A maker of upright microscopes, selling through dealers, needs a motorised focus drive: a one-axis positioning stage. It lifts the specimen stage, holder and condenser so that users can focus and record image stacks from a computer. Dealers' technicians exchange it on site with hand tools.

The drive bolts to a flat vertical face of the frame by four M4 screws put in from behind it, 65 mm apart across and 89 mm apart in height. Between the screw rows the frame has an opening 56 mm wide. The stage holder clamps on a dovetail 45 mm wide and 6 mm high with 60° flanks. At mid-travel its M4 locating pin stands on the centre line, 17.5 mm above the lower frame screws.

The existing control box has a 24 V five-phase driver (0.75 A a phase, 200 microsteps to a full step) and 5 V for sensors. Its inputs are pulled up, and high means "limit".

The maker is a precision machine shop with an assembly bench. It grinds flat faces only, and its budget allows only moulds that open straight, without moving cores.

| Need | Target or limit |
|---|---|
| Volume | 600 a year |
| Factory cost | under €900 |
| Travel, vertical | 14 mm between electrical limits |
| Speed | 3 mm/s |
| Load | 5 kg, centred 100 mm out from the dovetail face |
| Commanded step | 0.02 µm or finer |
| Play | none that can be felt or seen in the image |
| Stage jammed at full motor force | no damage |
| Power off | stage must not sink |
| Room over full travel, wires apart | 180 mm long, 95 mm wide |
| Frame face to dovetail face | 40 mm at most |
| Depth into the opening | 60 mm at most |
| Mass | 2 kg at most |
| Surroundings | room air; little dust or stray light through the guide |

---

### What hangs on the dovetail

The 5 kg weigh 50 N, and a slide with its nut adds about 5 N. The load hangs 100 mm outside the dovetail, so wherever the screw goes, the guide carries a couple. The second load case is a jam: the motor stalls and puts its whole thrust through every piece between frame and stage.

### Where the screw goes

| Layout | At the brief's limits | Verdict |
|---|---|---|
| Screw in line behind the slide | 180 − 39 motor − 40 coupling − 13 bearing wall − 17 travel leaves 71 mm of slide | little more than half the chosen slide's length |
| Screw beside the slide | 75 mm guide + 42 mm motor = 117 mm wide | over 95 mm |
| Screw behind the guide plate, in the frame's opening | 160.5 mm long, 84 mm wide | chosen |

The third layout overlaps a 130 mm slide body with the drive. The price is an arm through a slot in the plate. The screw runs 58 mm from the dovetail face, so load and screw form a couple of 50 N × 158 mm = 7.9 N m. Over the 88.4 mm between the first and last rollers that is about 89 N at each end, shared by two tracks.

### A 1 mm lead, because there is no brake

A five-phase motor makes 500 steps a turn. With a 1 mm lead a step is 2 µm, and 200 microsteps make it 0.01 µm.

The lead also decides whether the stage sinks. At 90% efficiency, 55 N turns a 1 mm screw back with 55 × 1 / (2π) × 0.9 = 7.9 mN m. Nut, bearings and motor detent should drag with about 10.5 mN m, an estimate. A 2 mm lead would double the first figure to 15.8 mN m, and the stage would sink.

Lifting takes 55 × 1 / (2π × 0.9) = 9.7 mN m, plus 6.5 for nut and bearings: about 16 mN m. A 42 mm square NEMA 17 motor holds 180, so no reducer is needed. For running, thrust is rated at 300 N, a third of the nut's 890 N dynamic rating.

### Tracks without grinding a V

| Guide | Finding |
|---|---|
| Dovetail slide | 7.9 N m over 130 mm presses 61 N at each end; 2 × 61 × 0.15 = 18 N of friction makes fine steps stick and jump |
| Bought crossed-roller rail sets | ready ground, but they may spend too much of the cost aim |
| Crossed rollers on our own flat strips | chosen |

Each V seat is milled in aluminium and lined with two O1 strips, 1 × 4.2 mm, hardened and ground flat. They are bonded while lying on ground gauge bars, so a 0.05 mm epoxy film takes up the seat's errors. Fourteen 5 mm rollers at 6.8 mm pitch run in each acetal cage. Alternate pockets lean opposite ways at 45°, and each mould half forms half of every pocket, so the mould opens straight.

The left V is in the plate, the right one in a separate gib. Four M4 set screws push the gib inward to remove play; three M4 screws then clamp it.

### The way of a jam

Stall thrust is 0.18 N m × 2π / 1 mm × 0.9 ≈ 1.0 kN.

- **Nut:** 1.0 kN against 1.82 kN static.
- **Screw bearings:** a preloaded angular-contact pair, 6 × 17 × 6. Four M3 retainer screws at 0.35 N m clamp the outer rings with 4 × 0.35 / (0.2 × 0.003) = 2.3 kN.
- **Bracket:** the screw is 23 mm above the plate, so the moment is 23 N m. Two M4 screws from below hold the wall itself; two more hold the legs.
- **Nut block:** the screw is 39.5 mm above its sole, giving 40 N m. Four M4 screws at 3 kN on a 22 mm foot open at 12 kN × 22 / 6 = 44 N m. Lifting thrust bears on the front flank of the slide's pocket.
- **Tracks:** a jam at the stage spreads them with an estimated 2.5 kN. Friction on the gib's clamped face takes 3 × 3 kN × 0.15 = 1.35 kN; the set screws back the rest.

### Finding the ends, with no wire that moves

Two slotted sensors stand on posts above the nut, and thin flags on the nut block cut their beams at ±7 mm. A third sensor reads a slotted cup once a turn, which fixes the reference within the turn. The box counts steps; the cost aim leaves out an encoder. Each limit signal is low only while light arrives, so a dead lamp or broken wire reads as a limit.

All boards are on the fixed side. Nine sensor wires end in one plug, five motor wires in another. At ±8.5 mm a screw head on the slide meets the end of a slot in the plate.

### Pieces

| Piece | Material | Process, and what it asks |
|---|---|---|
| Guide plate, gib, slide | aluminium 6061-T6 | milled, black anodised; V seats open at the ends |
| Races (8) | tool steel O1 | laser cut, hardened, ground; plain strips |
| Cages (2) | acetal | moulded; no undercut across the pull |
| Bracket | brass CC754S | sand cast, milled; 1° draft, stock on fitting faces |
| Retainer | steel 11SMnPb30 | turned, drilled, blackened |
| Spacer | stainless steel 303 | turned; parallel ends |
| Nut block | stainless steel 303 | milled; nut seat, bore and sole in one set-up |
| Motor adapter, index cup | aluminium 6061-T6 | turned, then milled |
| Posts (4) | brass C360 | turned, nickel-plated |
| Sensor supports (2), flags (2) | stainless steel 304 | laser cut; supports bent |
| Index bracket | steel DC01 | laser cut, bent, nickel-plated |
| Boards (3) | FR4 | etched, soldered |
| Edge shields (2) | PET film | cut, creased |

At 600 a year a sand pattern suits the bracket; milling it from solid would turn most of the block into chips. Ball screw and nut, bearings, lock nut, coupling, motor, rollers, sensors, plugs and fasteners are bought.

### On the bench and at the dealer's

1. Bond the races. Lay the slide in the plate with the gib backed off, push in the cages, set the preload and clamp the gib. Fit the stop screw through its slot, which the drive will cover.
2. Build the drive apart: bearings, retainer, screw with nut and block, spacer, lock nut, coupling, then motor with adapter and cup.
3. Lower it onto two dowels, the block's foot passing through the plate's slot. The wall screws are reached through holes in the slide at mid-travel.
4. With the slide on its front stop, let the screw draw the block against its flank. Tighten the foot, then the nut.
5. Fit posts, sensors and wires; set the flags; stick on the shields.

A dealer exchanges the whole unit by the stage clamp, its locating pin, four frame screws and two plugs.

### Check against the brief

| Target | Verdict |
|---|---|
| 14 mm travel | met; stops 1.5 mm beyond each limit, flags adjustable ±0.5 mm |
| 3 mm/s | 180 rpm; to be tested under load |
| 5 kg at 100 mm | met on motor torque, 16 mN m against 180 holding; track stiffness to be tested |
| Step | met as a command, 0.01 µm against 0.02; true motion to be tested |
| No play | tracks, nut and bearings preloaded; to be tested |
| Jam | to be tested; the foot joint has only a tenth in hand at an assumed 3 kN a screw, and needs a longer foot if it opens; the screw bearings' static rating is still to be confirmed |
| Power off | to be tested on each unit with 5 kg; 7.9 against an estimated 10.5 mN m |
| Length, width | met, 160.5 × 84 mm between hard stops, in a room of 180 × 95 |
| Frame to dovetail | met, 35 mm of 40 |
| Opening | met, about 53 mm deep of 60 and 54 mm wide of 56, wires apart |
| Frame, stage and control box fits | met in sizes: M4 threads 65 × 89 mm apart, dovetail 45 × 6 mm at 60°, pin 17.5 mm above the lower screws; motor takes the driver's 0.75 A; the sensor inputs' pull-up, taken as 47 kΩ, to be confirmed |
| Mass | met, about 1.7 kg of 2, summed over the pieces |
| Dust, stray light | film narrows the slit beside the slide from 1.5 to about 0.7 mm; no bellows; to be tested |
| Exchange on site | met with hand tools: one clamp, one pin, four screws, two plugs |
| 600 a year, €900 | not costed; own races, sand casting, straight-pull mould and no encoder serve it, but bought parts, machining, tooling and bench hours must be priced before release |

Three weak spots stay open: holding without a brake, hard stops without a buffer, and a position that is counted, not measured. If the tests go against them, the drive needs a power-off brake, a buffered stop or an encoder; none of these is in the model yet.

design.py (build123d, millimetres) builds the pieces and their assembly, and ends with product, the parts list, where each made piece names the folder of its shop programs. Its other words: bodies: what moves as one, the first standing still; joins: how the copies of a body hold; joints: a tree, each at 0 in the pose drawn; stops: copies that meet at the end of a range; couples: gears, screws, belts and cables; cables: drawn only; order: each copy with the way it comes from, and how far; show: about six seconds of the product at work; planet: wheels on a carrier; part_of: the larger machine; in_place: wound, tied or threaded where it sits; carries: the load of its use; yearly: how many are made in a year; spec: the ratings, loads, sizes and flows of such a product; drives: what moves each axis; tools: tool points with their payload; unit: two parts of one bought reducer or screw. Part 1 of 2:

FILE: design.py
"""Motorised focus drive of an upright microscope, lying on its dovetail.

A five-phase stepper turns a ball screw; its nut moves a slide on two crossed-roller tracks through 14 mm.
x runs across, y from the plate's front face toward the motor, z up. The slide stands at mid-stroke.
"""
import math

from build123d import *


# Axis
STROKE = 14
OVERTRAVEL = 1.5  # from each sensor's limit to the hard stop
LEAD = 1
PLATE_TOP = 35
AXIS_Z = 58
MID_Y = 25  # middle of the nut block, and of the two limit sensors
AXIS_H = AXIS_Z - PLATE_TOP

# Threads and stock
PITCH = {2: 0.4, 3: 0.5, 4: 0.7}
CLEAR = {2: 2.4, 3: 3.4, 4: 4.5}
COUNTERBORE = 8  # for M4
DRILL_POINT = 118
LEAD_IN = 0.3
DOWEL_D, DOWEL_L, DOWEL_PRESS, DOWEL_SLIP = 3, 10, 2.98, 3.03
SHEET, BEND_R = 1.52, 0.8

# Guide plate and gib
PLATE_W, PLATE_L, PLATE_H, WEB = 75, 130, 26, 8
PLATE_BEVEL, GIB_BEVEL = 1, 0.5
SHOULDER_X = 24
GIB_H, GIB_STEP_X = 16, 24.5
EDGE_X = 32.5
FRAME_HOLE_Y, FRAME_HOLE_DEPTH = (23.5, 112.5), 8
GIB_SCREW_Y = (11, 65, 119)
GIB_HOLE, M4_SINK = 4.8, 4.5  # the gib can be set 0.4 either way
LUG_Y, LUG_L, LUG_T, LUG_PLAY = (32, 54, 76, 98), 10, 5, 0.5  # lugs of the plate that carry the gib's preload screws
END_SCREW_X, END_SCREW_L, END_THREAD = 31, 5, 6.2
NECK_SLOT_W, NECK_SLOT_L, NECK_SLOT_R = 18, 36, 2.5
RELIEF_X, RELIEF_Y, RELIEF_D, RELIEF_DEPTH = 26, 50.5, 13, 1.5
STOP_Y, STOP_HEAD, STOP_SLOT_W = 80, 7, 8  # hard stop
TRAVEL = STROKE + 2 * OVERTRAVEL
STOP_SLOT_L = TRAVEL + STOP_HEAD
NOTCH_FLOOR_X = PLATE_W / 2 - LUG_T - LUG_PLAY

# Roller tracks
TRACK_Z = 18
ROLLER_D, ROLLER_L, ROLLER_PITCH, ROLLERS = 5, 4.9, 6.8, 14
RACE_T, RACE_W = 1, 4.2
BOND = 0.05  # film of epoxy under each race
CAGE_T, CAGE_H, CAGE_L, CAGE_R, CAGE_CORE, CAGE_BRIDGE = 0.8, 12, 108, 1, 3.6, 1.5
CAGE_NOSE = 13  # from the cage's front end to its first roller, which so stays behind the track's end screw
CAGE_RIB_H, CAGE_RIB_ROOT, CAGE_RIB_TIP, CAGE_FILLET = 5.5, 2.4, 0.8, 0.4  # the rib passes the head of the track's end screw
POCKET_D, POCKET_H = 5.15, 7.2
VEE = (ROLLER_D / 2 + RACE_T + BOND) * math.sqrt(2)  # from a track's middle to the root of each V seat

# Slide
SLIDE_W, SLIDE_H, SLIDE_FRONT = 45, 26.5, -8
SLIDE_L = 130
NOSE_L, NOSE_H = 7, 11
DOVETAIL_NECK, DOVETAIL_H, DOVETAIL_ANGLE, DOVETAIL_EDGE = 40, 6, 60, 0.5
LIP_Z = 9.5
FACE_RELIEF_W, FACE_RELIEF = 36, 0.5
KEEPER_END, KEEPER_X, KEEPER_THREAD = 3.5, 19.5, 7
SEAT_W, SEAT_R, SEAT_PLAY, SEAT_LEAD_IN = 23, 3.5, 0.5, 0.5  # pocket for the nut block's foot
BLOCK_SCREW_X, BLOCK_SCREW_PITCH, BLOCK_SCREW_SEAT, BLOCK_THREAD = 4.5, 13, 9.5, 9
STOP_THREAD = 10
STAGE_PIN_Y, STAGE_PIN_THREAD = 95, 8  # takes the stage holder's locating pin, which is fitted in the microscope
SLIDE_RACE_L = 117
TRACK_X = (SLIDE_W / 2 + SHOULDER_X) / 2
SLIDE_MID = SLIDE_FRONT + SLIDE_L / 2
NOTCH_W = 2 * (SLIDE_W / 2 - TRACK_X + VEE)
DOVETAIL_LAND = DOVETAIL_H - (SLIDE_W - DOVETAIL_NECK) / 2 * math.tan(math.radians(DOVETAIL_ANGLE))

# Ball screw, nut and nut block
SCREW_D, SCREW_THREAD_L, GROOVE_R, GROOVE_DEPTH = 8, 40, 0.4, 0.3
COLLAR_D, COLLAR_L = 9, 3
JOURNAL_D, JOURNAL_L, LOCK_THREAD_L, LOCK_PITCH = 6, 21.5, 6, 0.75
SHAFT_D, SHAFT_FLAT, DRIVE_END_L = 5, 2, 7.5
NUT_D, NUT_L, FLANGE_D, FLANGE_T, FLANGE_FLATS = 14, 16, 27, 4, 17
NUT_PCD, NUT_ANGLES = 21, (60, 120, 240, 300)
WIPER_D, WIPER_T = 15, 1.5
BLOCK_W, BLOCK_T, NECK_W, NECK_R = 22, 12, 16, 5
NUT_BORE = 14.5  # the nut finds the screw's line before its flange is tightened
BLOCK_FOOT_L, BLOCK_FOOT_H = 22, 8
BLOCK_DROP = AXIS_Z - SLIDE_H + BLOCK_FOOT_H
NUT_Y = MID_Y - BLOCK_T / 2
SEAT_L = BLOCK_FOOT_L + SEAT_PLAY
FLAG_SCREW_Z, FLAG_THREAD, NUT_THREAD = 5.5, 3.2, 7

# Bracket
WALL_Y, WALL_T, WALL_D, CROWN = 45, 13, 52, 21
LEG_L, LEG_H, LEGS_W, FLARE_L, LEG_EDGE_R, FORK_R = 37, 10, 41, 9.5, 1, 5
DRAFT = 1
BOSS_D, BOSS_L = 31, 2
BEARING_D, BEARING_W, BEARING_SHOULDER, SHOULDER_D = 17, 6, 2, 14
FOOT_SCREWS = ((-16.5, 14), (16.5, 37.5))
WALL_SCREW_X, WALL_THREAD = 12, 8  # two screws from below take the thrust's moment off the legs
FOOT_DOWELS, DOWEL_SINK, DOWEL_HOLE = ((-16.5, 21.5), (16.5, 29)), 5, 6.5
RETAINER_D, RETAINER_T, RETAINER_PCD, RETAINER_GAP, RETAINER_THREAD = 30, 2.5, 24, 0.4, 6.5
SPACER_L, SPACER_BORE, LOCK_NUT_D, LOCK_NUT_AF, LOCK_NUT_T = 4.5, 6.1, 14.5, 12, 5
SPIGOT_D, RETAINER_PILOT = BOSS_D - 0.03, BEARING_D - 0.1
BEARING_Y = WALL_Y + BEARING_SHOULDER
RETAINER_Y = BEARING_Y + 2 * BEARING_W
RETAINER_NOSE = WALL_Y + WALL_T + BOSS_L + RETAINER_GAP - RETAINER_Y

# Motor adapter, coupling, index cup and motor
ADAPTER_L, RING_D, RING_T, MOUNT_D, MOUNT_T = 40, 54, 7, 52, 4
KEEL, BAR_W, WINDOW_H, WINDOW_R, ACCESS_D = 22, 14, 33, 5, 6
ADAPTER_SCREW_X, ADAPTER_SCREW_Z = 16.5, 9.5
ADAPTER_DOWEL_X, RING_NOTCH_X, RING_NOTCH_Z = 23, 11.5, 12.5
MOTOR_W, MOTOR_L, MOTOR_FRONT_CAP, MOTOR_REAR_CAP, CAP_CORNER, STACK_CORNER = 42, 39, 12.5, 9, 4.5, 7.5
MOTOR_HOLES, PILOT_D, PILOT_L, MOTOR_SHAFT_L, MOTOR_FLAT_L, MOTOR_THREAD = 31, 22, 2, 20, 15, 4.5  # NEMA 17 face
ROTOR_D, STATOR_POLES, LEAD_EXIT_Y = 24, 10, 34
COUPLING_D, COUPLING_L, COUPLING_HUB = 12, 14, 4.5
CUP_D, CUP_WALL, CUP_DEPTH, CUP_WEB, CUP_NOSE_D, CUP_HUB_D, CUP_HUB_L, CUP_SLOT = 30, 1, 6, 1.2, 10, 13, 4.6, 5
COUPLING_Y = RETAINER_Y + SPACER_L + LOCK_NUT_T  # it seats on the lock nut
CUP_Y = COUPLING_Y + COUPLING_L  # it seats on the coupling
ADAPTER_Y = WALL_Y + WALL_T
MOTOR_Y = ADAPTER_Y + ADAPTER_L
CUP_SCREW_Y = CUP_DEPTH + CUP_WEB + CUP_HUB_L / 2

# Posts, sensor supports and flags
POST_D, POST_L, POST_SPAN, POST_Y, POST_EDGE = 7, 35, 33.5, (4, 13), 1
STUD_D, STUD_L, STUD_RELIEF_D, STUD_RELIEF_L, POST_THREAD = 4, 7.5, 3, 1.6, 7
SUPPORT_L, SUPPORT_OUT, SUPPORT_IN, SUPPORT_ARM_IN, SUPPORT_SKIRT = 33, 22.1, 13, 2.7, 7.5
SUPPORT_WINDOW, SUPPORT_WINDOW_DROP, SUPPORT_R, SUPPORT_BEND_R = (-9.5, -0.5), 1.6, 1, SHEET
FLAG_T, FLAG_TOP, FLAG_BOTTOM, FLAG_R = 0.46, 18, -9, 1
FLAG_SHOULDER = 13  # below the beam
FLAG_SET = 0.5  # slots set each limit so far either way
SENSOR_X, SENSOR_Y = 11.25, 4.5
VANE_EDGE = SENSOR_Y - STROKE / 2  # the vane cuts the beam at the end of the stroke, and covers it up to the hard stop
SUPPORT_Z = PLATE_TOP + LEG_H + POST_L

# Boards, each measured from the middle of its sensor
BOARD_T, BOARD_R, BOARD_HOLE = 1.6, 1.5, 3.2
LIMIT_OUTLINE = ((-7.25, -12.5), (19.25, -12.5), (19.25, 4), (-7.25, 4))
LIMIT_SCREWS, LIMIT_SOCKET, LIMIT_RESISTORS = ((-2.25, -8.5), (5.25, -8.5)), (13.75, -6.25, 0), ((13.75, 1, 180), (13.75, -2, 180))
INDEX_OUTLINE = ((-7, -6.5), (10, -6.5), (10, 13), (-0.5, 23.5), (-7, 23.5))
INDEX_SCREWS, INDEX_SOCKET, INDEX_RESISTORS = ((-3, 9.5), (-3, 18)), (3.2, 11, 135), ((4.2, 4.4, 180), (4.2, -4.4, 180))
SENSOR_L, SENSOR_W, SENSOR_H, SENSOR_GAP, SENSOR_BASE, SENSOR_PINS, SENSOR_HOLE = 13, 6, 10, 5, 2.5, (10, 2.54), 0.8
SOCKET_PITCH, SOCKET_W, SOCKET_H, SOCKET_MOUTH, SOCKET_BACK, SOCKET_HOLE = 2, 7.9, 4.8, 6.25, 1.35, 0.75  # JST PH, side entry
PLUG_W, PLUG_H, PLUG_IN, PLUG_OUT, PLUG_Z, PLUG_GRIP = 6.3, 3.4, 5, 1.85, 2.4, 0.06
RESISTOR_PITCH, RESISTOR_HOLE = 7.62, 0.7
INDEX_X, INDEX_Y = CUP_D / 2, 77.5

# Index bracket, measured from the rear face of its board
STRAP_W, STRAP_FRONT, STRAP_REAR, TONGUE_X, TONGUE_END = 14, -30, 12, 10.5, -18.5
TAB_X, TAB_DROP, ARM_REAR, STRAP_R = (8.5, 15.5), 15, 7.5, 1.5
STRAP_SCREW_Y, STRAP_THREAD = (53, 80), 7

# Edge shields
FILM_T, FILM_W, FILM_IN, FILM_LIP, FLAP_L, FLAP_ANGLE, FLAP_R = 0.3, 19, 23, 2, 5, 35, 1

# Screws with captive washers, wire clip, ties and plugs
SEMS_WASHERS, SEMS_SPRING, CLIP_EYE_T = 1.2, 0.7, 0.5
KNURL_TEETH, KNURL_R, KNURL_DEPTH = 30, 0.8, 0.05
M3_WASHER, M4_WASHER = (5.6, 3.1, 1), (7.6, 4.1, 0.9)
SENSOR_WIRE, MOTOR_WIRE = 1, 1.3
TIE_BUNDLE, TIE_W, TIE_T, TIE_HEAD = 3.8, 2.5, 0.8, (4.5, 4.4, 3.4)
MOTOR_PLUG_AT, MOTOR_PLUG_SIZE, MOTOR_PLUG_PITCH = (81.5, 31.5, 7.5), (5.5, 14, 15), 2.5
SENSOR_PLUG_SIZE = (7, 20, 4.5)
SENSOR_PLUG_AT = (-30, 108, PLATE_TOP + SENSOR_PLUG_SIZE[2] / 2)

LOW = (Align.CENTER, Align.CENTER, Align.MIN)
HIGH = (Align.CENTER, Align.CENTER, Align.MAX)
SIDES = (-1, 1)
UP, DOWN, FORE, AFT = (0, 0, 1), (0, 0, -1), (0, -1, 0), (0, 1, 0)

NUT_HOLES = [(NUT_PCD / 2 * math.cos(math.radians(a)), NUT_PCD / 2 * math.sin(math.radians(a))) for a in NUT_ANGLES]
RETAINER_HOLES = [(i * RETAINER_PCD / math.sqrt(8), k * RETAINER_PCD / math.sqrt(8)) for i in SIDES for k in SIDES]
ADAPTER_HOLES = [(i * ADAPTER_SCREW_X, k * ADAPTER_SCREW_Z) for i in SIDES for k in SIDES]
MOTOR_SCREWS = [(i * MOTOR_HOLES / 2, k * MOTOR_HOLES / 2) for i in SIDES for k in SIDES]
WALL_SCREWS = [(s * WALL_SCREW_X, WALL_Y + WALL_T / 2) for s in SIDES]
POSTS = [(s * POST_SPAN / 2, MID_Y - s * y) for s in SIDES for y in POST_Y]
KEEPER_Y = (SLIDE_FRONT + KEEPER_END, SLIDE_FRONT + SLIDE_L - KEEPER_END)
ROLLER_Y = [CAGE_NOSE - CAGE_L / 2 + n * ROLLER_PITCH for n in range(ROLLERS)]
BLOCK_SCREWS = [(i * BLOCK_SCREW_X, NUT_Y + (BLOCK_FOOT_L + k * BLOCK_SCREW_PITCH) / 2) for k in SIDES for i in SIDES]
SUPPORT_TAPS = [(x - SENSOR_X, y - SENSOR_Y) for x, y in LIMIT_SCREWS]


def across(y):
    """The plane square to the screw at y. Its x and y are the piece's x and z, and it faces the front."""
    return Plane.XZ.offset(-y)


def mouth(at, out):
    """The place of a hole or screw whose mouth or head faces the way out."""
    return Plane(origin=at, z_dir=out).location


def point_of(d):
    """Length of a drill's point."""
    return d / 2 / math.tan(math.radians(DRILL_POINT / 2))


def drilled(d, depth):
    """The room of a blind hole below z = 0, with the drill's point."""
    outline = [(0, 0, 0), (d / 2, 0, 0), (d / 2, 0, -depth), (0, 0, -depth - point_of(d))]
    return Solid.revolve(Face(Wire.make_polygon(outline)), 360, Axis.Z)


def core_depth(d, depth):
    """How deep the tap drill goes under a blind thread."""
    return depth + 1.6 * PITCH[d]


def tapped(d, depth):
    """The room of a blind thread below z = 0, with the tap drill's end."""
    core, end = d - PITCH[d], core_depth(d, depth)
    outline = [(0, 0, 0), (d / 2, 0, 0), (d / 2, 0, -depth), (core / 2, 0, -depth), (core / 2, 0, -end), (0, 0, -end - point_of(core))]
    return Solid.revolve(Face(Wire.make_polygon(outline)), 360, Axis.Z)


def vee(root, z, way):
    """Corners of a 90 degree V seat with its root at (root, z), open toward way."""
    return [(root, z), (root + way * VEE, z - way * VEE), (root + way * VEE, z + way * VEE)]


def circles(part, d):
    """A piece's round edges of one diameter."""
    return part.edges().filter_by(GeomType.CIRCLE).filter_by(lambda e: abs(2 * e.radius - d) < 1e-3)


# ---------------------------------------------------------------- Guide

def make_guide_plate():
    """Origin: middle of the top front edge. The left shoulder is part of it; the gib is screwed under its right edge, and backed by four lugs."""
    half, track, seat = PLATE_W / 2, TRACK_Z - PLATE_TOP, GIB_H - PLATE_H
    with BuildPart() as plate:
        with BuildSketch(across(0)):
            Polygon((-half, 0), (-half, -PLATE_H), (-SHOULDER_X, -PLATE_H), (-SHOULDER_X, -WEB), (GIB_STEP_X, -WEB), (GIB_STEP_X, seat),
                    (half, seat), (half, -PLATE_BEVEL), (half - PLATE_BEVEL, 0), align=None)
            Polygon(*vee(-TRACK_X - VEE, track, 1), align=None, mode=Mode.SUBTRACT)
        extrude(amount=PLATE_L, dir=AFT)
        with Locations(*[(half - LUG_T / 2, y, seat) for y in LUG_Y]):
            Box(LUG_T, LUG_L, GIB_H, align=HIGH)
        with Locations(*[mouth((half, y, track), (1, 0, 0)) for y in LUG_Y]):
            Hole(4 / 2, LUG_T)
        with BuildSketch():
            with Locations((0, MID_Y)):
                RectangleRounded(NECK_SLOT_W, NECK_SLOT_L, NECK_SLOT_R)
            with Locations((0, STOP_Y)):
                SlotOverall(STOP_SLOT_L, STOP_SLOT_W, rotation=90)
        extrude(amount=-WEB, mode=Mode.SUBTRACT)
        with Locations(*[(s * RELIEF_X, RELIEF_Y) for s in SIDES]):
            Hole(RELIEF_D / 2, RELIEF_DEPTH)
        with Locations(*[(EDGE_X, y) for y in GIB_SCREW_Y + FRAME_HOLE_Y], *FOOT_SCREWS):
            Hole(4 / 2)
        with Locations(*[mouth((x, y, -WEB), DOWN) for x, y in WALL_SCREWS]):
            CounterBoreHole(CLEAR[4] / 2, COUNTERBORE / 2, M4_SINK)
        with Locations(*[(-EDGE_X, y) for y in FRAME_HOLE_Y]):  # with the two on the right: M4 to the microscope's frame
            add(tapped(4, FRAME_HOLE_DEPTH), mode=Mode.SUBTRACT)
        with Locations(*FOOT_DOWELS):
            Hole(DOWEL_PRESS / 2)
        with Locations(*[(EDGE_X, y) for y in GIB_SCREW_Y], *[(s * EDGE_X, y) for s in SIDES for y in FRAME_HOLE_Y], *FOOT_SCREWS):
            Cone(2, 2 + LEAD_IN, LEAD_IN, align=HIGH, mode=Mode.SUBTRACT)
        with Locations(*FOOT_DOWELS):
            Cone(DOWEL_PRESS / 2, DOWEL_PRESS / 2 + LEAD_IN, LEAD_IN, align=HIGH, mode=Mode.SUBTRACT)
        with Locations(mouth((-END_SCREW_X, 0, track), FORE), mouth((-END_SCREW_X, PLATE_L, track), AFT)):
            add(tapped(4, END_THREAD), mode=Mode.SUBTRACT)
    return plate.part


def make_gib():
    """Origin: front end of the track's middle line. The preload screws push on the floors of its notches; it is then clamped through its clearance holes."""
    inner, outer, bottom = SHOULDER_X - TRACK_X, PLATE_W / 2 - TRACK_X, PLATE_TOP - PLATE_H - TRACK_Z
    with BuildPart() as gib:
        with BuildSketch(across(0)):
            with Locations((inner, bottom)):
                Rectangle(outer - inner, GIB_H, align=Align.MIN)
            Polygon(*vee(VEE, 0, -1), align=None, mode=Mode.SUBTRACT)
        extrude(amount=PLATE_L, dir=AFT)
        chamfer(gib.edges().filter_by(Axis.Y).group_by(Axis.X)[-1], GIB_BEVEL)
        with Locations(*[(NOTCH_FLOOR_X - TRACK_X, y, bottom) for y in LUG_Y]):
            Box(LUG_T + LUG_PLAY, LUG_L + 2 * LUG_PLAY, GIB_H, align=(Align.MIN, Align.CENTER, Align.MIN), mode=Mode.SUBTRACT)
        with Locations(*[mouth((EDGE_X - TRACK_X, y, bottom), DOWN) for y in GIB_SCREW_Y]):
            CounterBoreHole(GIB_HOLE / 2, COUNTERBORE / 2, M4_SINK)
        with Locations(mouth((END_SCREW_X - TRACK_X, 0, 0), FORE), mouth((END_SCREW_X - TRACK_X, PLATE_L, 0), AFT)):
            add(tapped(4, END_THREAD), mode=Mode.SUBTRACT)
    return gib.part


def make_slide():
    """Origin: on the dovetail's face, level with the plate's front. The 45 mm, 60 degree dovetail takes the stage holder."""
    half, neck, rear = SLIDE_W / 2, DOVETAIL_NECK / 2, SLIDE_FRONT + SLIDE_L
    with BuildPart() as slide:
        with BuildSketch(across(SLIDE_FRONT - NOSE_L)):
            Polygon((0, FACE_RELIEF), (FACE_RELIEF_W / 2, FACE_RELIEF), (FACE_RELIEF_W / 2, 0), (half - DOVETAIL_EDGE, 0), (half, DOVETAIL_EDGE),
                    (half, DOVETAIL_LAND), (neck, DOVETAIL_H), (neck, LIP_Z), (half, LIP_Z), (half, SLIDE_H), (0, SLIDE_H), align=None)
            mirror(about=Plane.YZ)
        extrude(amount=NOSE_L + SLIDE_L, dir=AFT)
        with Locations((0, SLIDE_FRONT - NOSE_L / 2, NOSE_H)):
            Box(SLIDE_W, NOSE_L, SLIDE_H, align=LOW, mode=Mode.SUBTRACT)
        with BuildSketch(Plane.XY.offset(SLIDE_H)), Locations((0, NUT_Y + SEAT_L / 2)):  # the pocket's front flank squares the nut block and takes its thrust
            RectangleRounded(SEAT_W, SEAT_L, SEAT_R)
        extrude(amount=-BLOCK_FOOT_H, mode=Mode.SUBTRACT)
        chamfer(slide.faces().sort_by(Axis.Z)[-1].inner_wires()[0].edges(), SEAT_LEAD_IN)
        with BuildSketch(across(KEEPER_Y[0])):
            for s in SIDES:
                Polygon(*vee(s * (TRACK_X - VEE), TRACK_Z, s), align=None)
        extrude(amount=KEEPER_Y[1] - KEEPER_Y[0], dir=AFT, mode=Mode.SUBTRACT)
        for s in SIDES:  # flat seats for the screws that keep races and cage in
            with BuildSketch(Plane.YZ.offset(s * KEEPER_X)):
                with Locations((SLIDE_FRONT, TRACK_Z), (rear, TRACK_Z)):
                    SlotCenterToCenter(2 * KEEPER_END, NOTCH_W)
            extrude(amount=s * (half - KEEPER_X), mode=Mode.SUBTRACT)
        with Locations(*[mouth((s * KEEPER_X, y, TRACK_Z), (s, 0, 0)) for s in SIDES for y in KEEPER_Y]):
            add(tapped(3, KEEPER_THREAD), mode=Mode.SUBTRACT)
        with Locations(*[mouth((x, y, 0), DOWN) for x, y in BLOCK_SCREWS]):
            CounterBoreHole(CLEAR[4] / 2, COUNTERBORE / 2, BLOCK_SCREW_SEAT)
        with Locations(*WALL_SCREWS):  # at mid-stroke the bracket's wall screws pass through these
            Hole(COUNTERBORE / 2)
        with Locations((0, STOP_Y, SLIDE_H)):
            add(tapped(4, STOP_THREAD), mode=Mode.SUBTRACT)
        with Locations(mouth((0, STAGE_PIN_Y, FACE_RELIEF), DOWN)):
            add(tapped(4, STAGE_PIN_THREAD), mode=Mode.SUBTRACT)
    return slide.part


def race(length):
    """A hardened, ground strip that lines one flank of a V seat. It is bonded there while it lies on a ground gauge bar, so the film takes up the seat's errors."""
    with BuildPart() as strip:
        Box(RACE_W, length, RACE_T)
    return strip.part


def make_fixed_race():
    return race(PLATE_L)


def make_slide_race():
    return race(SLIDE_RACE_L)


def cage_bar():
    """The cage before its pockets: a thin strip, a square core on edge along the rollers, and at each end a rib that meets the keeper screw's head squarely."""
    first, last = ROLLER_Y[0] - POCKET_D / 2, ROLLER_Y[-1] + POCKET_D / 2

    def at_root(corner):
        return abs(corner.X) < CAGE_CORE * 0.75 and abs(abs(corner.Y) - CAGE_T / 2) < 1e-3

    with BuildPart() as bar:
        with BuildSketch():
            RectangleRounded(CAGE_H, CAGE_L, CAGE_R)
        extrude(amount=CAGE_T / 2, both=True)
        with BuildSketch(across(first - CAGE_BRIDGE)) as core:
            Rectangle(CAGE_CORE, CAGE_CORE, rotation=45)
            Rectangle(POCKET_H + CAGE_R, CAGE_T)
            fillet(core.vertices().filter_by(at_root), CAGE_FILLET)
        extrude(amount=last - first + 2 * CAGE_BRIDGE, dir=AFT)
        for start, end in ((-CAGE_L / 2, first - CAGE_BRIDGE / 2), (last + CAGE_BRIDGE / 2, CAGE_L / 2)):
            with BuildSketch(across(start)) as rib:
                Polygon((-CAGE_RIB_ROOT / 2, 0), (CAGE_RIB_ROOT / 2, 0), (CAGE_RIB_TIP / 2, CAGE_RIB_H / 2), (-CAGE_RIB_TIP / 2, CAGE_RIB_H / 2), align=None)
                mirror(about=Plane.XZ)
                Rectangle(POCKET_H, CAGE_T)
                fillet(rib.vertices().filter_by(at_root), CAGE_FILLET)
            extrude(amount=end - start, dir=AFT)
    return bar.part


def half_pockets(side):
    """The halves of the pockets that open toward +z (side 1) or -z (side -1). Each cradles its roller from the other side, so the mould draws straight."""
    with BuildPart() as half:
        with BuildSketch(Plane.XY.rotated((0, 45, 0))), Locations((-POCKET_D / 2, 0)):
            SlotCenterToCenter(POCKET_D, POCKET_D)
        extrude(amount=POCKET_H, both=True)
        Box(POCKET_H / 2, 2 * POCKET_D, CAGE_RIB_H, align=(Align.MIN, Align.CENTER, Align.CENTER), mode=Mode.INTERSECT)
    return [Pos(0, y) * Rot(0, 90 - 90 * side, 0) * Rot(0, 0, 90 + 90 * (-1) ** n) * half.part for n, y in enumerate(ROLLER_Y)]


def make_cage():
    """Each pocket is a bore at 45 degrees, turned against the last. The strip's edges overhang its ends: a roller snaps in past them along its axis, and stays."""
    bar, pockets = cage_bar(), [half_pockets(side) for side in SIDES]
    with BuildPart() as cage:
        add(bar)
        for halves in pockets:
            add(halves, mode=Mode.SUBTRACT)
    return cage.part


def make_roller():
    with BuildPart() as roller:
        Cylinder(ROLLER_D / 2, ROLLER_L)
        chamfer(circles(roller, ROLLER_D), 0.2)
    return roller.part


def make_shield():
    """Origin: on the sticking face, at the middle of the plate's front. The flap slants forward and down, below the track's mouth."""
    turn = math.radians(FLAP_ANGLE)
    knee = -FILM_LIP
    tip = (knee - FLAP_L * math.cos(turn), -FLAP_L * math.sin(turn))
    with BuildPart() as shield:
        with BuildSketch(Plane.YZ) as side:
            Polygon((PLATE_L, 0), (knee, 0), tip, (tip[0] + FILM_T * math.sin(turn), tip[1] - FILM_T * math.cos(turn)),
                    (knee + FILM_T * math.tan(turn / 2), -FILM_T), (PLATE_L, -FILM_T), align=None)
            fillet(side.vertices().sort_by_distance((knee, 0, 0))[0], FLAP_R + FILM_T)
            fillet(side.vertices().sort_by_distance((knee + FILM_T * math.tan(turn / 2), -FILM_T, 0))[0], FLAP_R)
        extrude(amount=FILM_W / 2, both=True)
        with Locations(*[(0, y) for y in GIB_SCREW_Y]):  # the gib's screws are reached through these
            Hole(COUNTERBORE / 2)
    return shield.part


# ---------------------------------------------------------------- Drive

def make_nut_block():
    """Origin: on the screw's axis, in the middle of its thickness. One flat front face seats the nut and bears on the slide; the foot reaches back from it."""
    with BuildPart() as block:
        with BuildSketch(across(0)) as outline:
            Circle(FLANGE_D / 2)
            Rectangle(BLOCK_W, 2 * FLANGE_D, mode=Mode.INTERSECT)
            Rectangle(NECK_W, BLOCK_DROP, align=(Align.CENTER, Align.MAX))
            fillet([v for v in outline.vertices() if abs(abs(v.X) - NECK_W / 2) < 1e-3 and -FLANGE_D / 2 < v.Y < 0], NECK_R)
            Circle(NUT_BORE / 2, mode=Mode.SUBTRACT)
        extrude(amount=BLOCK_T / 2, both=True)
        with Locations((0, -BLOCK_T / 2, -BLOCK_DROP)):
            Box(NECK_W, BLOCK_FOOT_L, BLOCK_FOOT_H, align=(Align.CENTER, Align.MIN, Align.MIN))
        chamfer(circles(block, NUT_BORE).sort_by(Axis.Y)[0], LEAD_IN)
        with Locations(*[mouth((x, -BLOCK_T / 2, z), FORE) for x, z in NUT_HOLES]):
            add(tapped(3, NUT_THREAD), mode=Mode.SUBTRACT)
        with Locations(*[mouth((x, y - MID_Y, -BLOCK_DROP), DOWN) for x, y in BLOCK_SCREWS]):
            add(tapped(4, BLOCK_THREAD), mode=Mode.SUBTRACT)
        with Locations(*[mouth((s * BLOCK_W / 2, 0, k * FLAG_SCREW_Z), (s, 0, 0)) for s in SIDES for k in SIDES]):
            add(tapped(2, FLAG_THREAD), mode=Mode.SUBTRACT)
    return block.part


def make_bracket():
    """Origin: on the screw's axis, in the wall's front face. A casting: its sides lean by the draft."""
    lean = math.tan(math.radians(DRAFT))
    base, leg_top = WALL_D / 2 + AXIS_H * lean, LEG_H - AXIS_H
    with BuildPart() as bracket:
        with BuildSketch(Plane.XY.offset(-AXIS_H)) as foot:
            Polygon((-LEGS_W / 2, -LEG_L), (LEGS_W / 2, -LEG_L), (LEGS_W / 2, -FLARE_L), (base, 0), (base, WALL_T),
                    (-base, WALL_T), (-base, 0), (-LEGS_W / 2, -FLARE_L), align=None)
            fillet(foot.vertices().group_by(Axis.Y)[0], LEG_EDGE_R)
        extrude(amount=LEG_H, taper=DRAFT)
        with BuildSketch(across(0)):
            Circle(WALL_D / 2)
            Polygon((-base, -AXIS_H), (base, -AXIS_H), (WALL_D / 2, 0), (-WALL_D / 2, 0), align=None)
            with Locations((0, -AXIS_H)):
                Rectangle(2 * WALL_D, AXIS_H + CROWN, align=(Align.CENTER, Align.MIN), mode=Mode.INTERSECT)
        extrude(amount=WALL_T, dir=AFT)
        with BuildSketch(Plane.XY.offset(-AXIS_H)):  # the fork that the nut block runs in
            RectangleRounded(NECK_SLOT_W, 2 * LEG_L, FORK_R, align=(Align.CENTER, Align.MAX))
        extrude(amount=LEG_H, mode=Mode.SUBTRACT)
        with BuildSketch(across(WALL_T)):  # pilot for the motor adapter
            Circle(SPIGOT_D / 2)
        extrude(amount=BOSS_L, dir=AFT)
        with Locations(mouth((0, WALL_T + BOSS_L, 0), AFT)):
            CounterBoreHole(SHOULDER_D / 2, BEARING_D / 2, WALL_T + BOSS_L - BEARING_SHOULDER, WALL_T + BOSS_L)
        chamfer([circles(bracket, d).sort_by(Axis.Y)[-1] for d in (BEARING_D, SPIGOT_D)], LEAD_IN)
        with Locations(*[mouth((x, WALL_T + BOSS_L, z), AFT) for x, z in RETAINER_HOLES]):
            add(tapped(3, RETAINER_THREAD), mode=Mode.SUBTRACT)
        with BuildSketch(across(0)):
            with Locations(*ADAPTER_HOLES):
                Circle(CLEAR[3] / 2)
            with Locations((ADAPTER_DOWEL_X, 0)):
                Circle(DOWEL_SLIP / 2)
        extrude(amount=WALL_T, dir=AFT, mode=Mode.SUBTRACT)
        with Locations(*[(x, y - WALL_Y, leg_top) for x, y in FOOT_SCREWS]):
            Hole(CLEAR[4] / 2, LEG_H)
        with Locations(*[(x, y - WALL_Y, leg_top) for x, y in POSTS]):
            Hole(STUD_D / 2, LEG_H)
        with Locations(*[mouth((x, y - WALL_Y, -AXIS_H), DOWN) for x, y in WALL_SCREWS]):
            add(tapped(4, WALL_THREAD), mode=Mode.SUBTRACT)
        with Locations(*[mouth((x, y - WALL_Y, -AXIS_H), DOWN) for x, y in FOOT_DOWELS]):
            add(drilled(DOWEL_SLIP, DOWEL_HOLE), mode=Mode.SUBTRACT)
        with Locations((0, STRAP_SCREW_Y[0] - WALL_Y, CROWN)):
            add(tapped(3, STRAP_THREAD), mode=Mode.SUBTRACT)
    return bracket.part


def make_retainer():
    """Its nose, on z = 0, clamps the bearings' outer rings."""
    with BuildPart() as retainer:
        Cylinder(RETAINER_PILOT / 2, RETAINER_NOSE, align=LOW)
        chamfer(retainer.edges().sort_by(Axis.Z)[0], LEAD_IN)
        with Locations((0, 0, RETAINER_NOSE)):
            Cylinder(RETAINER_D / 2, RETAINER_T, align=LOW)
        chamfer(circles(retainer, RETAINER_D), LEAD_IN)
        Hole(SHOULDER_D / 2)
        with Locations(*RETAINER_HOLES):
            Hole(CLEAR[3] / 2)
    return retainer.part


def make_spacer():
    """Carries the lock nut's force to the inner rings."""
    with BuildPart() as spacer:
        Cylinder(COLLAR_D / 2, SPACER_L, align=LOW)
        Hole(SPACER_BORE / 2)
        chamfer(circles(spacer, SPACER_BORE), LEAD_IN)
    return spacer.part


def make_motor_adapter():
    """Origin: on the screw's axis, in its front face. A ring and a NEMA 17 flange, joined by a bar above and below."""
    gap = ADAPTER_L - RING_T - MOUNT_T
    with BuildPart() as adapter:
        with BuildSketch():
            Polygon((BOSS_D / 2 + LEAD_IN, 0), (RING_D / 2, 0), (RING_D / 2, RING_T), (MOUNT_D / 2, RING_T), (MOUNT_D / 2, ADAPTER_L),
                    (PILOT_D / 2 + LEAD_IN, ADAPTER_L), (PILOT_D / 2, ADAPTER_L - LEAD_IN), (PILOT_D / 2, RING_T + gap),
                    (BOSS_D / 2, RING_T + gap), (BOSS_D / 2, LEAD_IN), align=None)
        revolve(axis=Axis.Y)
        with Locations((0, 0, -KEEL)):
            Box(2 * RING_D, 2 * ADAPTER_L, KEEL + CROWN, align=LOW, mode=Mode.INTERSECT)
        with BuildSketch():
            with Locations(*[(s * (BAR_W + RING_D) / 2, RING_T + gap / 2) for s in SIDES]):
                RectangleRounded(RING_D, gap, WINDOW_R)
        extrude(amount=RING_D, both=True, mode=Mode.SUBTRACT)
        with BuildSketch(Plane.YZ):
            with Locations((RING_T + gap / 2, 0)):
                RectangleRounded(gap, WINDOW_H, WINDOW_R)
        extrude(amount=RING_D, both=True, mode=Mode.SUBTRACT)
        with Locations((RING_NOTCH_X, 0, RING_NOTCH_Z)):  # room for the index board's plug
            Box(RING_D, RING_T + WINDOW_R, CROWN, align=Align.MIN, mode=Mode.SUBTRACT)
        with BuildSketch(across(0)):
            with Locations(*MOTOR_SCREWS[:3]):  # the driver reaches the motor's screws through these
                Circle(ACCESS_D / 2)
            with Locations(*ADAPTER_HOLES):
                Circle(3 / 2)
            with Locations((ADAPTER_DOWEL_X, 0)):
                Circle(DOWEL_PRESS / 2)
        extrude(amount=RING_T, dir=AFT, mode=Mode.SUBTRACT)
        with Locations(*[mouth((x, ADAPTER_L, z), AFT) for x, z in MOTOR_SCREWS]):
            Hole(CLEAR[3] / 2, MOUNT_T)
        with Locations((0, STRAP_SCREW_Y[1] - ADAPTER_Y, CROWN)):
            Hole(3 / 2, CROWN)
    return adapter.part


def make_index_cup():
    """Its rim, on z = 0, runs in the index sensor; the slot uncovers the beam once a turn. Its nose seats on the coupling, and it passes through the adapter's bore."""
    with BuildPart() as cup:
        Cylinder(CUP_D / 2, CUP_DEPTH + CUP_WEB, align=LOW)
        Cylinder(CUP_HUB_D / 2, CUP_DEPTH + CUP_WEB + CUP_HUB_L, align=LOW)
        Hole(CUP_D / 2 - CUP_WALL, CUP_DEPTH)
        Cylinder(CUP_NOSE_D / 2, CUP_DEPTH, align=LOW)
        Hole(SHAFT_D / 2)
        chamfer(circles(cup, SHAFT_D).sort_by(Axis.Z)[-1], LEAD_IN)
        with Locations((-CUP_D / 2, 0)):
            Box(CUP_SLOT, CUP_SLOT, CUP_DEPTH, align=LOW, mode=Mode.SUBTRACT)
        with Locations(mouth((-CUP_HUB_D / 2, 0, CUP_SCREW_Y), (-1, 0, 0))):
            Hole(3 / 2, CUP_HUB_D / 2)
    return cup.part


def make_ball_screw():
    """The collar's shoulder lies on z = 0, the journal above it."""
    tip = -COLLAR_L - SCREW_THREAD_L
    middle = SCREW_D / 2 - GROOVE_DEPTH + GROOVE_R
    section = Face(Wire.make_circle(GROOVE_R, Plane((middle, 0, 0), z_dir=AFT)))
    groove = Solid.sweep(section, Edge.make_helix(LEAD, LEAD, middle), is_frenet=True)
    with BuildPart() as screw:
        with Locations((0, 0, tip)):
            Cylinder(SCREW_D / 2, SCREW_THREAD_L, align=LOW, rotation=(0, 0, 90))
        chamfer(screw.edges().sort_by(Axis.Z)[0], 0.5)
        with Locations(*[(0, 0, tip + (n + 0.6) * LEAD) for n in range(SCREW_THREAD_L // LEAD - 2)]):
            add(groove, mode=Mode.SUBTRACT)
        Cylinder(COLLAR_D / 2, COLLAR_L, align=HIGH)
        Cylinder(JOURNAL_D / 2, JOURNAL_L, align=LOW)
        Cylinder(SHAFT_D / 2 - 0.01, JOURNAL_L + DRIVE_END_L, align=LOW)
        chamfer([circles(screw, d).sort_by(Axis.Z)[-1] for d in (JOURNAL_D, SHAFT_D - 0.02)], LEAD_IN)
        with Locations((-SHAFT_FLAT - SHAFT_D / 2, 0, JOURNAL_L + 0.5)):
            Box(SHAFT_D, SHAFT_D, DRIVE_END_L, align=LOW, mode=Mode.SUBTRACT)
        with Locations(mouth((0, 0, tip), DOWN)):  # centre hole
            CounterSinkHole(0.4, 0.9, 2, 60)
    return screw.part


def make_ball_nut():
    """The flange seats on z = 0, the body stands above it."""
    with BuildPart() as nut:
        with BuildSketch():
            Circle(FLANGE_D / 2)
            Rectangle(FLANGE_FLATS, FLANGE_D + 1, mode=Mode.INTERSECT)
            with Locations(*NUT_HOLES):
                Circle(CLEAR[3] / 2, mode=Mode.SUBTRACT)
        extrude(amount=-FLANGE_T)
        Cylinder(NUT_D / 2 - 0.01, NUT_L - FLANGE_T, align=LOW)
        chamfer(nut.edges().sort_by(Axis.Z)[-1], 0.5)
        Hole(SCREW_D / 2)
        with Locations((0, 0, -FLANGE_T)):
            Hole(WIPER_D / 2, WIPER_T)
    return nut.part


def make_nut_wiper():
    with BuildPart() as wiper:
        Cylinder(WIPER_D / 2, WIPER_T - 0.2, align=HIGH)
        Hole(SCREW_D / 2 + 0.1)
    return wiper.part


def make_bearing_outer():
    with BuildPart() as ring:
        Cylinder(BEARING_D / 2, BEARING_W, align=LOW)
        chamfer(circles(ring, BEARING_D), LEAD_IN)
        Hole(COLLAR_D / 2 + 0.2)
        with Locations((0, 0, 0), (0, 0, BEARING_W)):  # the shields lie below the faces
            Hole(SHOULDER_D / 2, 0.4)
    return ring.part


def make_bearing_inner():
    with BuildPart() as ring:
        Cylinder(COLLAR_D / 2 + 0.15, BEARING_W, align=LOW)
        Hole(JOURNAL_D / 2)
        chamfer(circles(ring, JOURNAL_D), LEAD_IN)
    return ring.part


def make_lock_nut():
    """Square, with turned corners; a set screw in one corner locks it."""
    with BuildPart() as nut:
        with BuildSketch():
            Circle(LOCK_NUT_D / 2)
            Rectangle(LOCK_NUT_AF, LOCK_NUT_AF, rotation=45, mode=Mode.INTERSECT)
            Circle(JOURNAL_D / 2, mode=Mode.SUBTRACT)
        extrude(amount=LOCK_NUT_T)
        with Locations(mouth((-LOCK_NUT_D / 2, 0, LOCK_NUT_T / 2), (-1, 0, 0))):
            Hole(3 / 2, LOCK_NUT_D / 2)
    return nut.part


def make_coupling():
    with BuildPart() as coupling:
        Cylinder(COUPLING_D / 2, COUPLING_L, align=LOW)
        chamfer(circles(coupling, COUPLING_D), LEAD_IN)
        Hole(SHAFT_D / 2)
        chamfer(circles(coupling, SHAFT_D), LEAD_IN)
        with Locations((0, 0, COUPLING_L / 2)):
            Hole(SHAFT_D / 2 + 0.3, COUPLING_L / 2 - COUPLING_HUB)
        for n in range(4):  # slits, each a quarter turn from the last
            with Locations(Location((0, 0, COUPLING_L / 2 + (n - 1.5) * 1.4), (0, 0, 90 * n))), Locations((COUPLING_D / 4, 0)):
                Box(COUPLING_D, COUPLING_D + 1, 0.5, mode=Mode.SUBTRACT)
        with Locations(*[mouth((-COUPLING_D / 2, 0, z), (-1, 0, 0)) for z in (COUPLING_HUB / 2, COUPLING_L - COUPLING_HUB / 2)]):
            Hole(3 / 2, COUPLING_D / 2)
    return coupling.part


def motor_section(corner):
    a, b = MOTOR_W / 2, MOTOR_W / 2 - corner
    return Face(Wire.make_polygon([(a, b), (b, a), (-b, a), (-a, b), (-a, -b), (-b, -a), (b, -a), (a, -b)]))


def make_motor_caps():
    """The mounting face lies on z = 0, the case above it."""
    with BuildPart() as caps:
        extrude(motor_section(CAP_CORNER), MOTOR_FRONT_CAP, dir=UP)
        extrude(Pos(0, 0, MOTOR_L) * motor_section(CAP_CORNER), MOTOR_REAR_CAP, dir=DOWN)
        chamfer(caps.edges().group_by(Axis.Z)[-1], 0.5)
        Cylinder(PILOT_D / 2 - 0.015, PILOT_L, align=HIGH)
        with Locations((0, 0, MOTOR_FRONT_CAP), (0, 0, MOTOR_L - MOTOR_REAR_CAP)):  # room for the windings' ends
            Hole(MOTOR_W / 2 - 2, 4)
        Hole(SHAFT_D / 2 + 0.05, MOTOR_L - 1)
        with Locations(*MOTOR_SCREWS):
            Hole(3 / 2, MOTOR_THREAD)
        with Locations(mouth((-MOTOR_W / 2, 0, LEAD_EXIT_Y), (-1, 0, 0))):  # bush of the five leads
            Cylinder(3, 1.5, align=LOW)
    return caps.part


def make_motor_stator():
    with BuildPart() as stator:
        with BuildSketch(Plane.XY.offset(MOTOR_FRONT_CAP)):
            add(motor_section(STACK_CORNER))
            Circle(ROTOR_D / 2 + 0.1, mode=Mode.SUBTRACT)
            with PolarLocations(ROTOR_D / 2 + 4, STATOR_POLES):
                Circle(2.5, mode=Mode.SUBTRACT)
        extrude(amount=MOTOR_L - MOTOR_FRONT_CAP - MOTOR_REAR_CAP, dir=UP)
    return stator.part


def make_motor_rotor():
    with BuildPart() as rotor:
        with Locations((0, 0, -MOTOR_SHAFT_L)):
            Cylinder(SHAFT_D / 2 - 0.01, MOTOR_SHAFT_L + MOTOR_L - 2, align=LOW)
        chamfer(circles(rotor, SHAFT_D - 0.02), LEAD_IN)
        with Locations((0, 0, MOTOR_FRONT_CAP)):
            Cylinder(ROTOR_D / 2, MOTOR_L - MOTOR_FRONT_CAP - MOTOR_REAR_CAP, align=LOW)
        with Locations((-SHAFT_FLAT - SHAFT_D / 2, 0, -MOTOR_SHAFT_L)):
            Box(SHAFT_D, SHAFT_D, MOTOR_FLAT_L + 1, align=LOW, mode=Mode.SUBTRACT)
    return rotor.part


# ---------------------------------------------------------------- Sensors

def make_post():
    with BuildPart() as post:
        Cylinder(POST_D / 2, POST_L, align=LOW)
        chamfer(circles(post, POST_D).sort_by(Axis.Z)[-1], POST_EDGE)
        Cylinder(STUD_RELIEF_D / 2, STUD_RELIEF_L, align=HIGH)
        with Locations((0, 0, -STUD_RELIEF_L)):
            Cylinder(STUD_D / 2, STUD_L - STUD_RELIEF_L, align=HIGH)
        chamfer(circles(post, STUD_D).sort_by(Axis.Z)[0], LEAD_IN)
        with Locations((0, 0, POST_L)):
            add(tapped(3, POST_THREAD), mode=Mode.SUBTRACT)
    return post.part


def make_sensor_support():
    """The left one; origin on its underside, above the middle of the nut block. The right one is turned half round."""
    front, rear = SUPPORT_WINDOW
    with BuildPart() as support:
        with BuildSketch(across(0)) as section:
            Polygon((-SUPPORT_ARM_IN, 0), (-SUPPORT_ARM_IN, SHEET), (-SUPPORT_OUT, SHEET), (-SUPPORT_OUT, -SUPPORT_SKIRT),
                    (SHEET - SUPPORT_OUT, -SUPPORT_SKIRT), (SHEET - SUPPORT_OUT, 0), align=None)
            fillet(section.vertices().sort_by_distance((-SUPPORT_OUT, SHEET, 0))[0], SUPPORT_BEND_R + SHEET)
            fillet(section.vertices().sort_by_distance((SHEET - SUPPORT_OUT, 0, 0))[0], SUPPORT_BEND_R)
        extrude(amount=SUPPORT_L / 2, both=True)
        with Locations((0, front, -SUPPORT_WINDOW_DROP)):  # the sensor hangs through this window
            Box(2 * PLATE_W, rear - front, SUPPORT_SKIRT, align=(Align.CENTER, Align.MIN, Align.MIN), mode=Mode.SUBTRACT)
        with Locations((-SUPPORT_IN, front, 0)):
            Box(SUPPORT_IN, SUPPORT_L, SHEET, align=Align.MIN, mode=Mode.SUBTRACT)
        fillet([e for e in support.edges().filter_by(Axis.Z) if e.center().X > -SUPPORT_IN - 0.1], SUPPORT_R)
        with Locations(*[(-POST_SPAN / 2, y) for y in POST_Y]):
            Hole(CLEAR[3] / 2)
        with Locations(*SUPPORT_TAPS):  # three turns of thread, enough for a board of 3 g
            Hole(3 / 2)
    return support.part


def make_flag():
    """Lies flat: x runs along the screw, y up from its axis. Within the stroke the beam passes over its shoulder."""
    with BuildPart() as flag:
        with BuildSketch() as outline:
            Polygon((-BLOCK_T / 2, FLAG_BOTTOM), (BLOCK_T / 2, FLAG_BOTTOM), (BLOCK_T / 2, FLAG_SHOULDER), (VANE_EDGE, FLAG_SHOULDER),
                    (VANE_EDGE, FLAG_TOP), (-BLOCK_T / 2, FLAG_TOP), align=None)
            fillet(outline.vertices(), FLAG_R)
            with Locations(*[(0, k * FLAG_SCREW_Z) for k in SIDES]):
                SlotCenterToCenter(2 * FLAG_SET, CLEAR[2], mode=Mode.SUBTRACT)
        extrude(amount=FLAG_T)
    return flag.part


def strap_outline():
    """Corners of the index bracket's flat part, from the tab's inner edge round to its outer edge."""
    root, relief = SHEET + BEND_R, SHEET + BEND_R + 1
    return [(TAB_X[0], root), (TAB_X[0], relief), (STRAP_W / 2, relief), (STRAP_W / 2, TONGUE_END), (TONGUE_X, TONGUE_END), (TONGUE_X, STRAP_FRONT),
            (-STRAP_W / 2, STRAP_FRONT), (-STRAP_W / 2, STRAP_REAR), (STRAP_W / 2, STRAP_REAR), (STRAP_W / 2, ARM_REAR), (TAB_X[1], ARM_REAR), (TAB_X[1], root)]


def make_index_bracket():
    """Origin: on its underside, above the screw's axis, in the plane of the tab that carries the index board."""
    root = SHEET + BEND_R
    with BuildPart() as bracket:
        with BuildSketch() as strap:
            Polygon(*strap_outline(), align=None)
            fillet([v for v in strap.vertices() if not 0 < v.Y < ARM_REAR - 1], STRAP_R)
            with Locations(*[(0, y - INDEX_Y) for y in STRAP_SCREW_Y]):
                Circle(CLEAR[3] / 2, mode=Mode.SUBTRACT)
        extrude(amount=SHEET, dir=UP)
        with BuildSketch(Plane.YZ.offset(TAB_X[0])):
            with BuildLine():
                Polyline((0, -BEND_R), (0, -TAB_DROP), (SHEET, -TAB_DROP), (SHEET, -BEND_R))
                RadiusArc((SHEET, -BEND_R), (root, 0), BEND_R)
                Line((root, 0), (root, SHEET))
                RadiusArc((root, SHEET), (0, -BEND_R), -root)
            make_face()
        extrude(amount=TAB_X[1] - TAB_X[0], dir=(1, 0, 0))
        with Locations(*[mouth((INDEX_X + x, 0, z - CROWN), FORE) for x, z in INDEX_SCREWS]):
            Hole(3 / 2, SHEET)
    return bracket.part


def sensor_board(outline, screws, socket, resistors):
    """A bare board: socket and resistors stand on top, the sensor hangs under it."""
    with BuildPart() as board:
        with BuildSketch() as plan:
            Polygon(*outline, align=None)
            fillet(plan.vertices(), BOARD_R)
            with Locations(*screws):
                Circle(BOARD_HOLE / 2, mode=Mode.SUBTRACT)
            with GridLocations(*SENSOR_PINS, 2, 2):
                Circle(SENSOR_HOLE / 2, mode=Mode.SUBTRACT)
            with Locations(Location(socket[:2], socket[2])), GridLocations(SOCKET_PITCH, 1, 3, 1):
                Circle(SOCKET_HOLE / 2, mode=Mode.SUBTRACT)
            with Locations(*[Location(r[:2], r[2]) for r in resistors]), GridLocations(RESISTOR_PITCH, 1, 2, 1):
                Circle(RESISTOR_HOLE / 2, mode=Mode.SUBTRACT)
        extrude(amount=BOARD_T)
    return board.part


def make_limit_board():
    return sensor_board(LIMIT_OUTLINE, LIMIT_SCREWS, LIMIT_SOCKET, LIMIT_RESISTORS)


def make_index_board():
    return sensor_board(INDEX_OUTLINE, INDEX_SCREWS, INDEX_SOCKET, INDEX_RESISTORS)


def make_sensor():
    """A slotted photo-interrupter, hanging from z = 0."""
    with BuildPart() as sensor:
        Box(SENSOR_L, SENSOR_W, SENSOR_H, align=HIGH)
        chamfer(sensor.edges().filter_by(Axis.Y).group_by(Axis.Z)[0], 0.6)
        with Locations((0, 0, -SENSOR_BASE)):
            Box(SENSOR_GAP, SENSOR_W, SENSOR_H, align=HIGH, mode=Mode.SUBTRACT)
        with GridLocations(*SENSOR_PINS, 2, 2):
            Box(0.45, 0.45, BOARD_T + 0.8, align=LOW)
    return sensor.part

def make_socket():
    """Stands on z = 0 round its middle pin, with its mouth toward -y."""
    behind = (Align.CENTER, Align.MIN, Align.MIN)
    with BuildPart() as socket:
        with Locations((0, -SOCKET_MOUTH)):
            Box(SOCKET_W, SOCKET_MOUTH + SOCKET_BACK, SOCKET_H, align=behind)
        with Locations((0, -0.25)):
            Box(SOCKET_W - 1.4, 2 * SOCKET_BACK, SOCKET_H, align=behind, mode=Mode.SUBTRACT)
        with Locations((0, -0.25)), GridLocations(SOCKET_PITCH, 1, 2, 1):  # ribs between the pins
            Box(0.9, SOCKET_BACK + 0.25, PLUG_Z, align=behind)
        with Locations((0, -SOCKET_MOUTH, PLUG_Z - PLUG_H / 2)):
            Box(PLUG_W, PLUG_IN, PLUG_H, align=behind, mode=Mode.SUBTRACT)
        with Locations((0, -SOCKET_MOUTH, PLUG_Z)):  # keyway
            Box(3, PLUG_IN - 1, SOCKET_H, align=behind, mode=Mode.SUBTRACT)
        with Locations((0, 0, PLUG_Z)), GridLocations(SOCKET_PITCH, 1, 3, 1):
            Box(0.5, 0.5, PLUG_Z + BOARD_T + 0.8, align=HIGH)
    return socket.part


def make_plug():
    """Drawn in the socket's frame."""
    behind = (Align.CENTER, Align.MIN, Align.CENTER)
    with BuildPart() as plug:
        with Locations((0, -SOCKET_MOUTH, PLUG_Z)):
            Box(PLUG_W + PLUG_GRIP, PLUG_IN, PLUG_H, align=behind)
        with Locations((0, -SOCKET_MOUTH - PLUG_OUT, PLUG_Z)):
            Box(SOCKET_W - 0.1, PLUG_OUT, SOCKET_H - 0.4, align=behind)
        with Locations((0, -SOCKET_MOUTH, SOCKET_H - 1)):  # key
            Box(2.8, PLUG_IN - 1.2, 1.6, align=behind)
        with Locations((0, -SOCKET_MOUTH - PLUG_OUT, PLUG_Z)), GridLocations(SOCKET_PITCH, 1, 3, 1):
            Box(1.4, 1, 1.8, align=behind, mode=Mode.SUBTRACT)
        with Locations((0, -SOCKET_MOUTH - PLUG_OUT, PLUG_Z - 1.5)), GridLocations(SOCKET_PITCH, 1, 3, 1):  # windows of the contacts' lances
            Box(0.7, 1, 0.6, align=behind, mode=Mode.SUBTRACT)
    return plug.part


def make_motor_plug():
    """Stands on edge; the wires enter at y = 0."""
    thick, long, high = MOTOR_PLUG_SIZE
    ahead = (Align.CENTER, Align.MAX, Align.CENTER)
    with BuildPart() as plug:
        Box(thick, long, high, align=ahead)
        chamfer(plug.edges().filter_by(Axis.Y), 0.4)
        for n in range(-2, 3):
            with Locations((0, 0, n * MOTOR_PLUG_PITCH)):
                Box(2.6, 1, 1.8, align=ahead, mode=Mode.SUBTRACT)
            with Locations((0.8, 2.5 - long, n * MOTOR_PLUG_PITCH)):
                Box(thick - 1.2, 2.5, 1.6, align=ahead, mode=Mode.SUBTRACT)
            with Locations((-thick / 2, 7 - long, n * MOTOR_PLUG_PITCH)):  # windows of the contacts' lances
                Box(1.6, 3, 1.2, align=ahead, mode=Mode.SUBTRACT)
        with Locations(*[(-thick / 2, -long / 2, s * (high / 2 - 1)) for s in SIDES]):  # keys
            Box(2, long / 2, 1, align=ahead)
    return plug.part


def make_sensor_plug():
    """The wires enter at x = 0."""
    behind = (Align.MIN, Align.CENTER, Align.CENTER)
    with BuildPart() as plug:
        Box(*SENSOR_PLUG_SIZE, align=behind)
        with GridLocations(1, SOCKET_PITCH, 1, 9):
            Box(1, 1.4, 1.8, align=behind, mode=Mode.SUBTRACT)
        with Locations((SENSOR_PLUG_SIZE[0] - 2, 0, 0)), GridLocations(1, SOCKET_PITCH, 1, 9):
            Box(2, 0.8, 0.8, align=behind, mode=Mode.SUBTRACT)
        with Locations((2, 0, SENSOR_PLUG_SIZE[2] / 2)):  # key
            Box(4, 12, 1.2, align=behind)
    return plug.part


def make_cable_tie():
    """Closed round a bundle that runs along z."""
    with BuildPart() as tie:
        Cylinder(TIE_BUNDLE / 2 + TIE_T, TIE_W)
        with Locations((TIE_BUNDLE / 2 + TIE_HEAD[2] / 2, 0)):
            Box(TIE_HEAD[2], TIE_HEAD[0], TIE_HEAD[1])
        fillet(tie.edges().filter_by(Axis.X), 0.7)
        Hole(TIE_BUNDLE / 2)
    return tie.part


def make_clip_core():
    """The soft steel strip of the wire clip: its eye lies on z = 0, and it ends in a rolled ferrule."""
    with BuildPart() as core:
        with BuildSketch():
            Circle(3.5)
            Rectangle(3, 15, align=(Align.CENTER, Align.MAX))
            Circle(BOARD_HOLE / 2, mode=Mode.SUBTRACT)
        extrude(amount=CLIP_EYE_T)
        with Locations(mouth((-1, -15, 1.7), (1, 0, 0))):
            Cylinder(1.5, 6)
            Hole(1)
    return core.part


def make_clip_sleeve():
    """The clip's vinyl finger, bent aside over the wires."""
    rows = ((-4, -15, 1.7, 1.4, 1.1), (-6.5, -19, 2.2, 2.6, 1.2), (-11, -21.5, 2.8, 4.4, 1.5), (-16, -21.5, 4, 4.4, 1.5), (-20.5, -21, 5, 4.2, 1.5), (-23.5, -21.5, 4.8, 1.6, 0.8))
    with BuildPart() as sleeve:
        for x, y, z, wide, thick in rows:
            with BuildSketch(Plane.YZ.offset(x)), Locations((y, z)):
                Ellipse(wide, thick, rotation=15)
        loft()
        with Locations(mouth((-1, -15, 1.7), (1, 0, 0))):
            Cylinder(1, 6)
    return sleeve.part


# ---------------------------------------------------------------- Fasteners

def cross_head_screw(d, length, head_d, head_h, rim, washers=()):
    """A cross-recessed screw that bears on z = 0. washers: (diameter, thickness) of those captive under its head."""
    stack = sum(t for _, t in washers)
    with BuildPart() as screw:
        with BuildSketch(Plane.XZ):
            with BuildLine():
                Polyline((0, stack + head_h), (0, stack - length), (0.38 * d, stack - length), (d / 2, stack - length + 0.12 * d),
                         (d / 2, stack), (head_d / 2, stack), (head_d / 2, stack + rim))
                TangentArc((0, stack + head_h), (head_d / 2, stack + rim), tangent=(1, 0))
            make_face()
        revolve(axis=Axis.Z)
        level = 0
        for washer_d, thick in washers:
            with BuildSketch(Plane.XZ), Locations((0, level)):
                Polygon((0, 0), (washer_d / 2, 0), (washer_d / 2, thick - 0.15), (washer_d / 2 - 0.4, thick), (0, thick), align=None)
            revolve(axis=Axis.Z)
            level += thick
        for plane in (Plane.XZ, Plane.YZ):
            with BuildSketch(plane), Locations((0, stack + head_h)):
                Polygon((-0.55 * d, 0.1), (-0.15 * d, -0.8 * head_h), (0.15 * d, -0.8 * head_h), (0.55 * d, 0.1), align=None)
            extrude(amount=0.12 * d, both=True, mode=Mode.SUBTRACT)
    return screw.part


def make_sems_screw(length):
    return cross_head_screw(3, length, 5.5, 2.2, 1, ((6, SEMS_WASHERS - SEMS_SPRING), (5.5, SEMS_SPRING)))


def make_keeper_screw():
    """Its washer lifts the head's straight rim to where the cage's rib meets it."""
    return cross_head_screw(3, 6, 5.6, 2.2, 1.1, ((5.5, SEMS_SPRING),))


def make_cap_screw(d, length, knurled=False):
    head_d, key = {3: (5.5, 2.5), 4: (7, 3)}[d]
    with BuildPart() as screw:
        Cylinder(head_d / 2, d, align=LOW)
        chamfer(screw.edges().sort_by(Axis.Z)[-1], 0.1 * d)
        Cylinder(d / 2, length, align=HIGH)
        chamfer(screw.edges().sort_by(Axis.Z)[0], 0.12 * d)
        with BuildSketch(Plane.XY.offset(d)):
            RegularPolygon(key / 2, 6, major_radius=False)
        extrude(amount=-0.55 * d, mode=Mode.SUBTRACT)
        if knurled:
            with BuildSketch(Plane.XY.offset(0.1 * d)), PolarLocations(head_d / 2 + KNURL_R - KNURL_DEPTH, KNURL_TEETH):
                Circle(KNURL_R)
            extrude(amount=0.7 * d, mode=Mode.SUBTRACT)
    return screw.part


def make_set_screw(d, length):
    with BuildPart() as screw:
        Cylinder(d / 2, length, align=HIGH)
        chamfer(screw.edges().sort_by(Axis.Z)[0], 0.12 * d)
        with BuildSketch():
            RegularPolygon(d / 4, 6, major_radius=False)
        extrude(amount=-d / 2, mode=Mode.SUBTRACT)
    return screw.part


def make_spring_washer(outer, inner, thick):
    with BuildPart() as washer:
        Cylinder(outer / 2, thick, align=LOW)
        Hole(inner / 2)
        with Locations(Location((outer / 2, 0, thick / 2), (30, 0, 0))):
            Box(outer / 2, 0.2, 4 * thick, mode=Mode.SUBTRACT)
    return washer.part


def make_dowel():
    with BuildPart() as dowel:
        Cylinder(DOWEL_D / 2, DOWEL_L, align=LOW)
        chamfer(circles(dowel, DOWEL_D), LEAD_IN)
    return dowel.part


# ---------------------------------------------------------------- Places

def on_axis(y):
    """For a round piece whose z runs along the screw, toward the motor."""
    return Location((0, y, AXIS_Z), (-90, 0, 0))
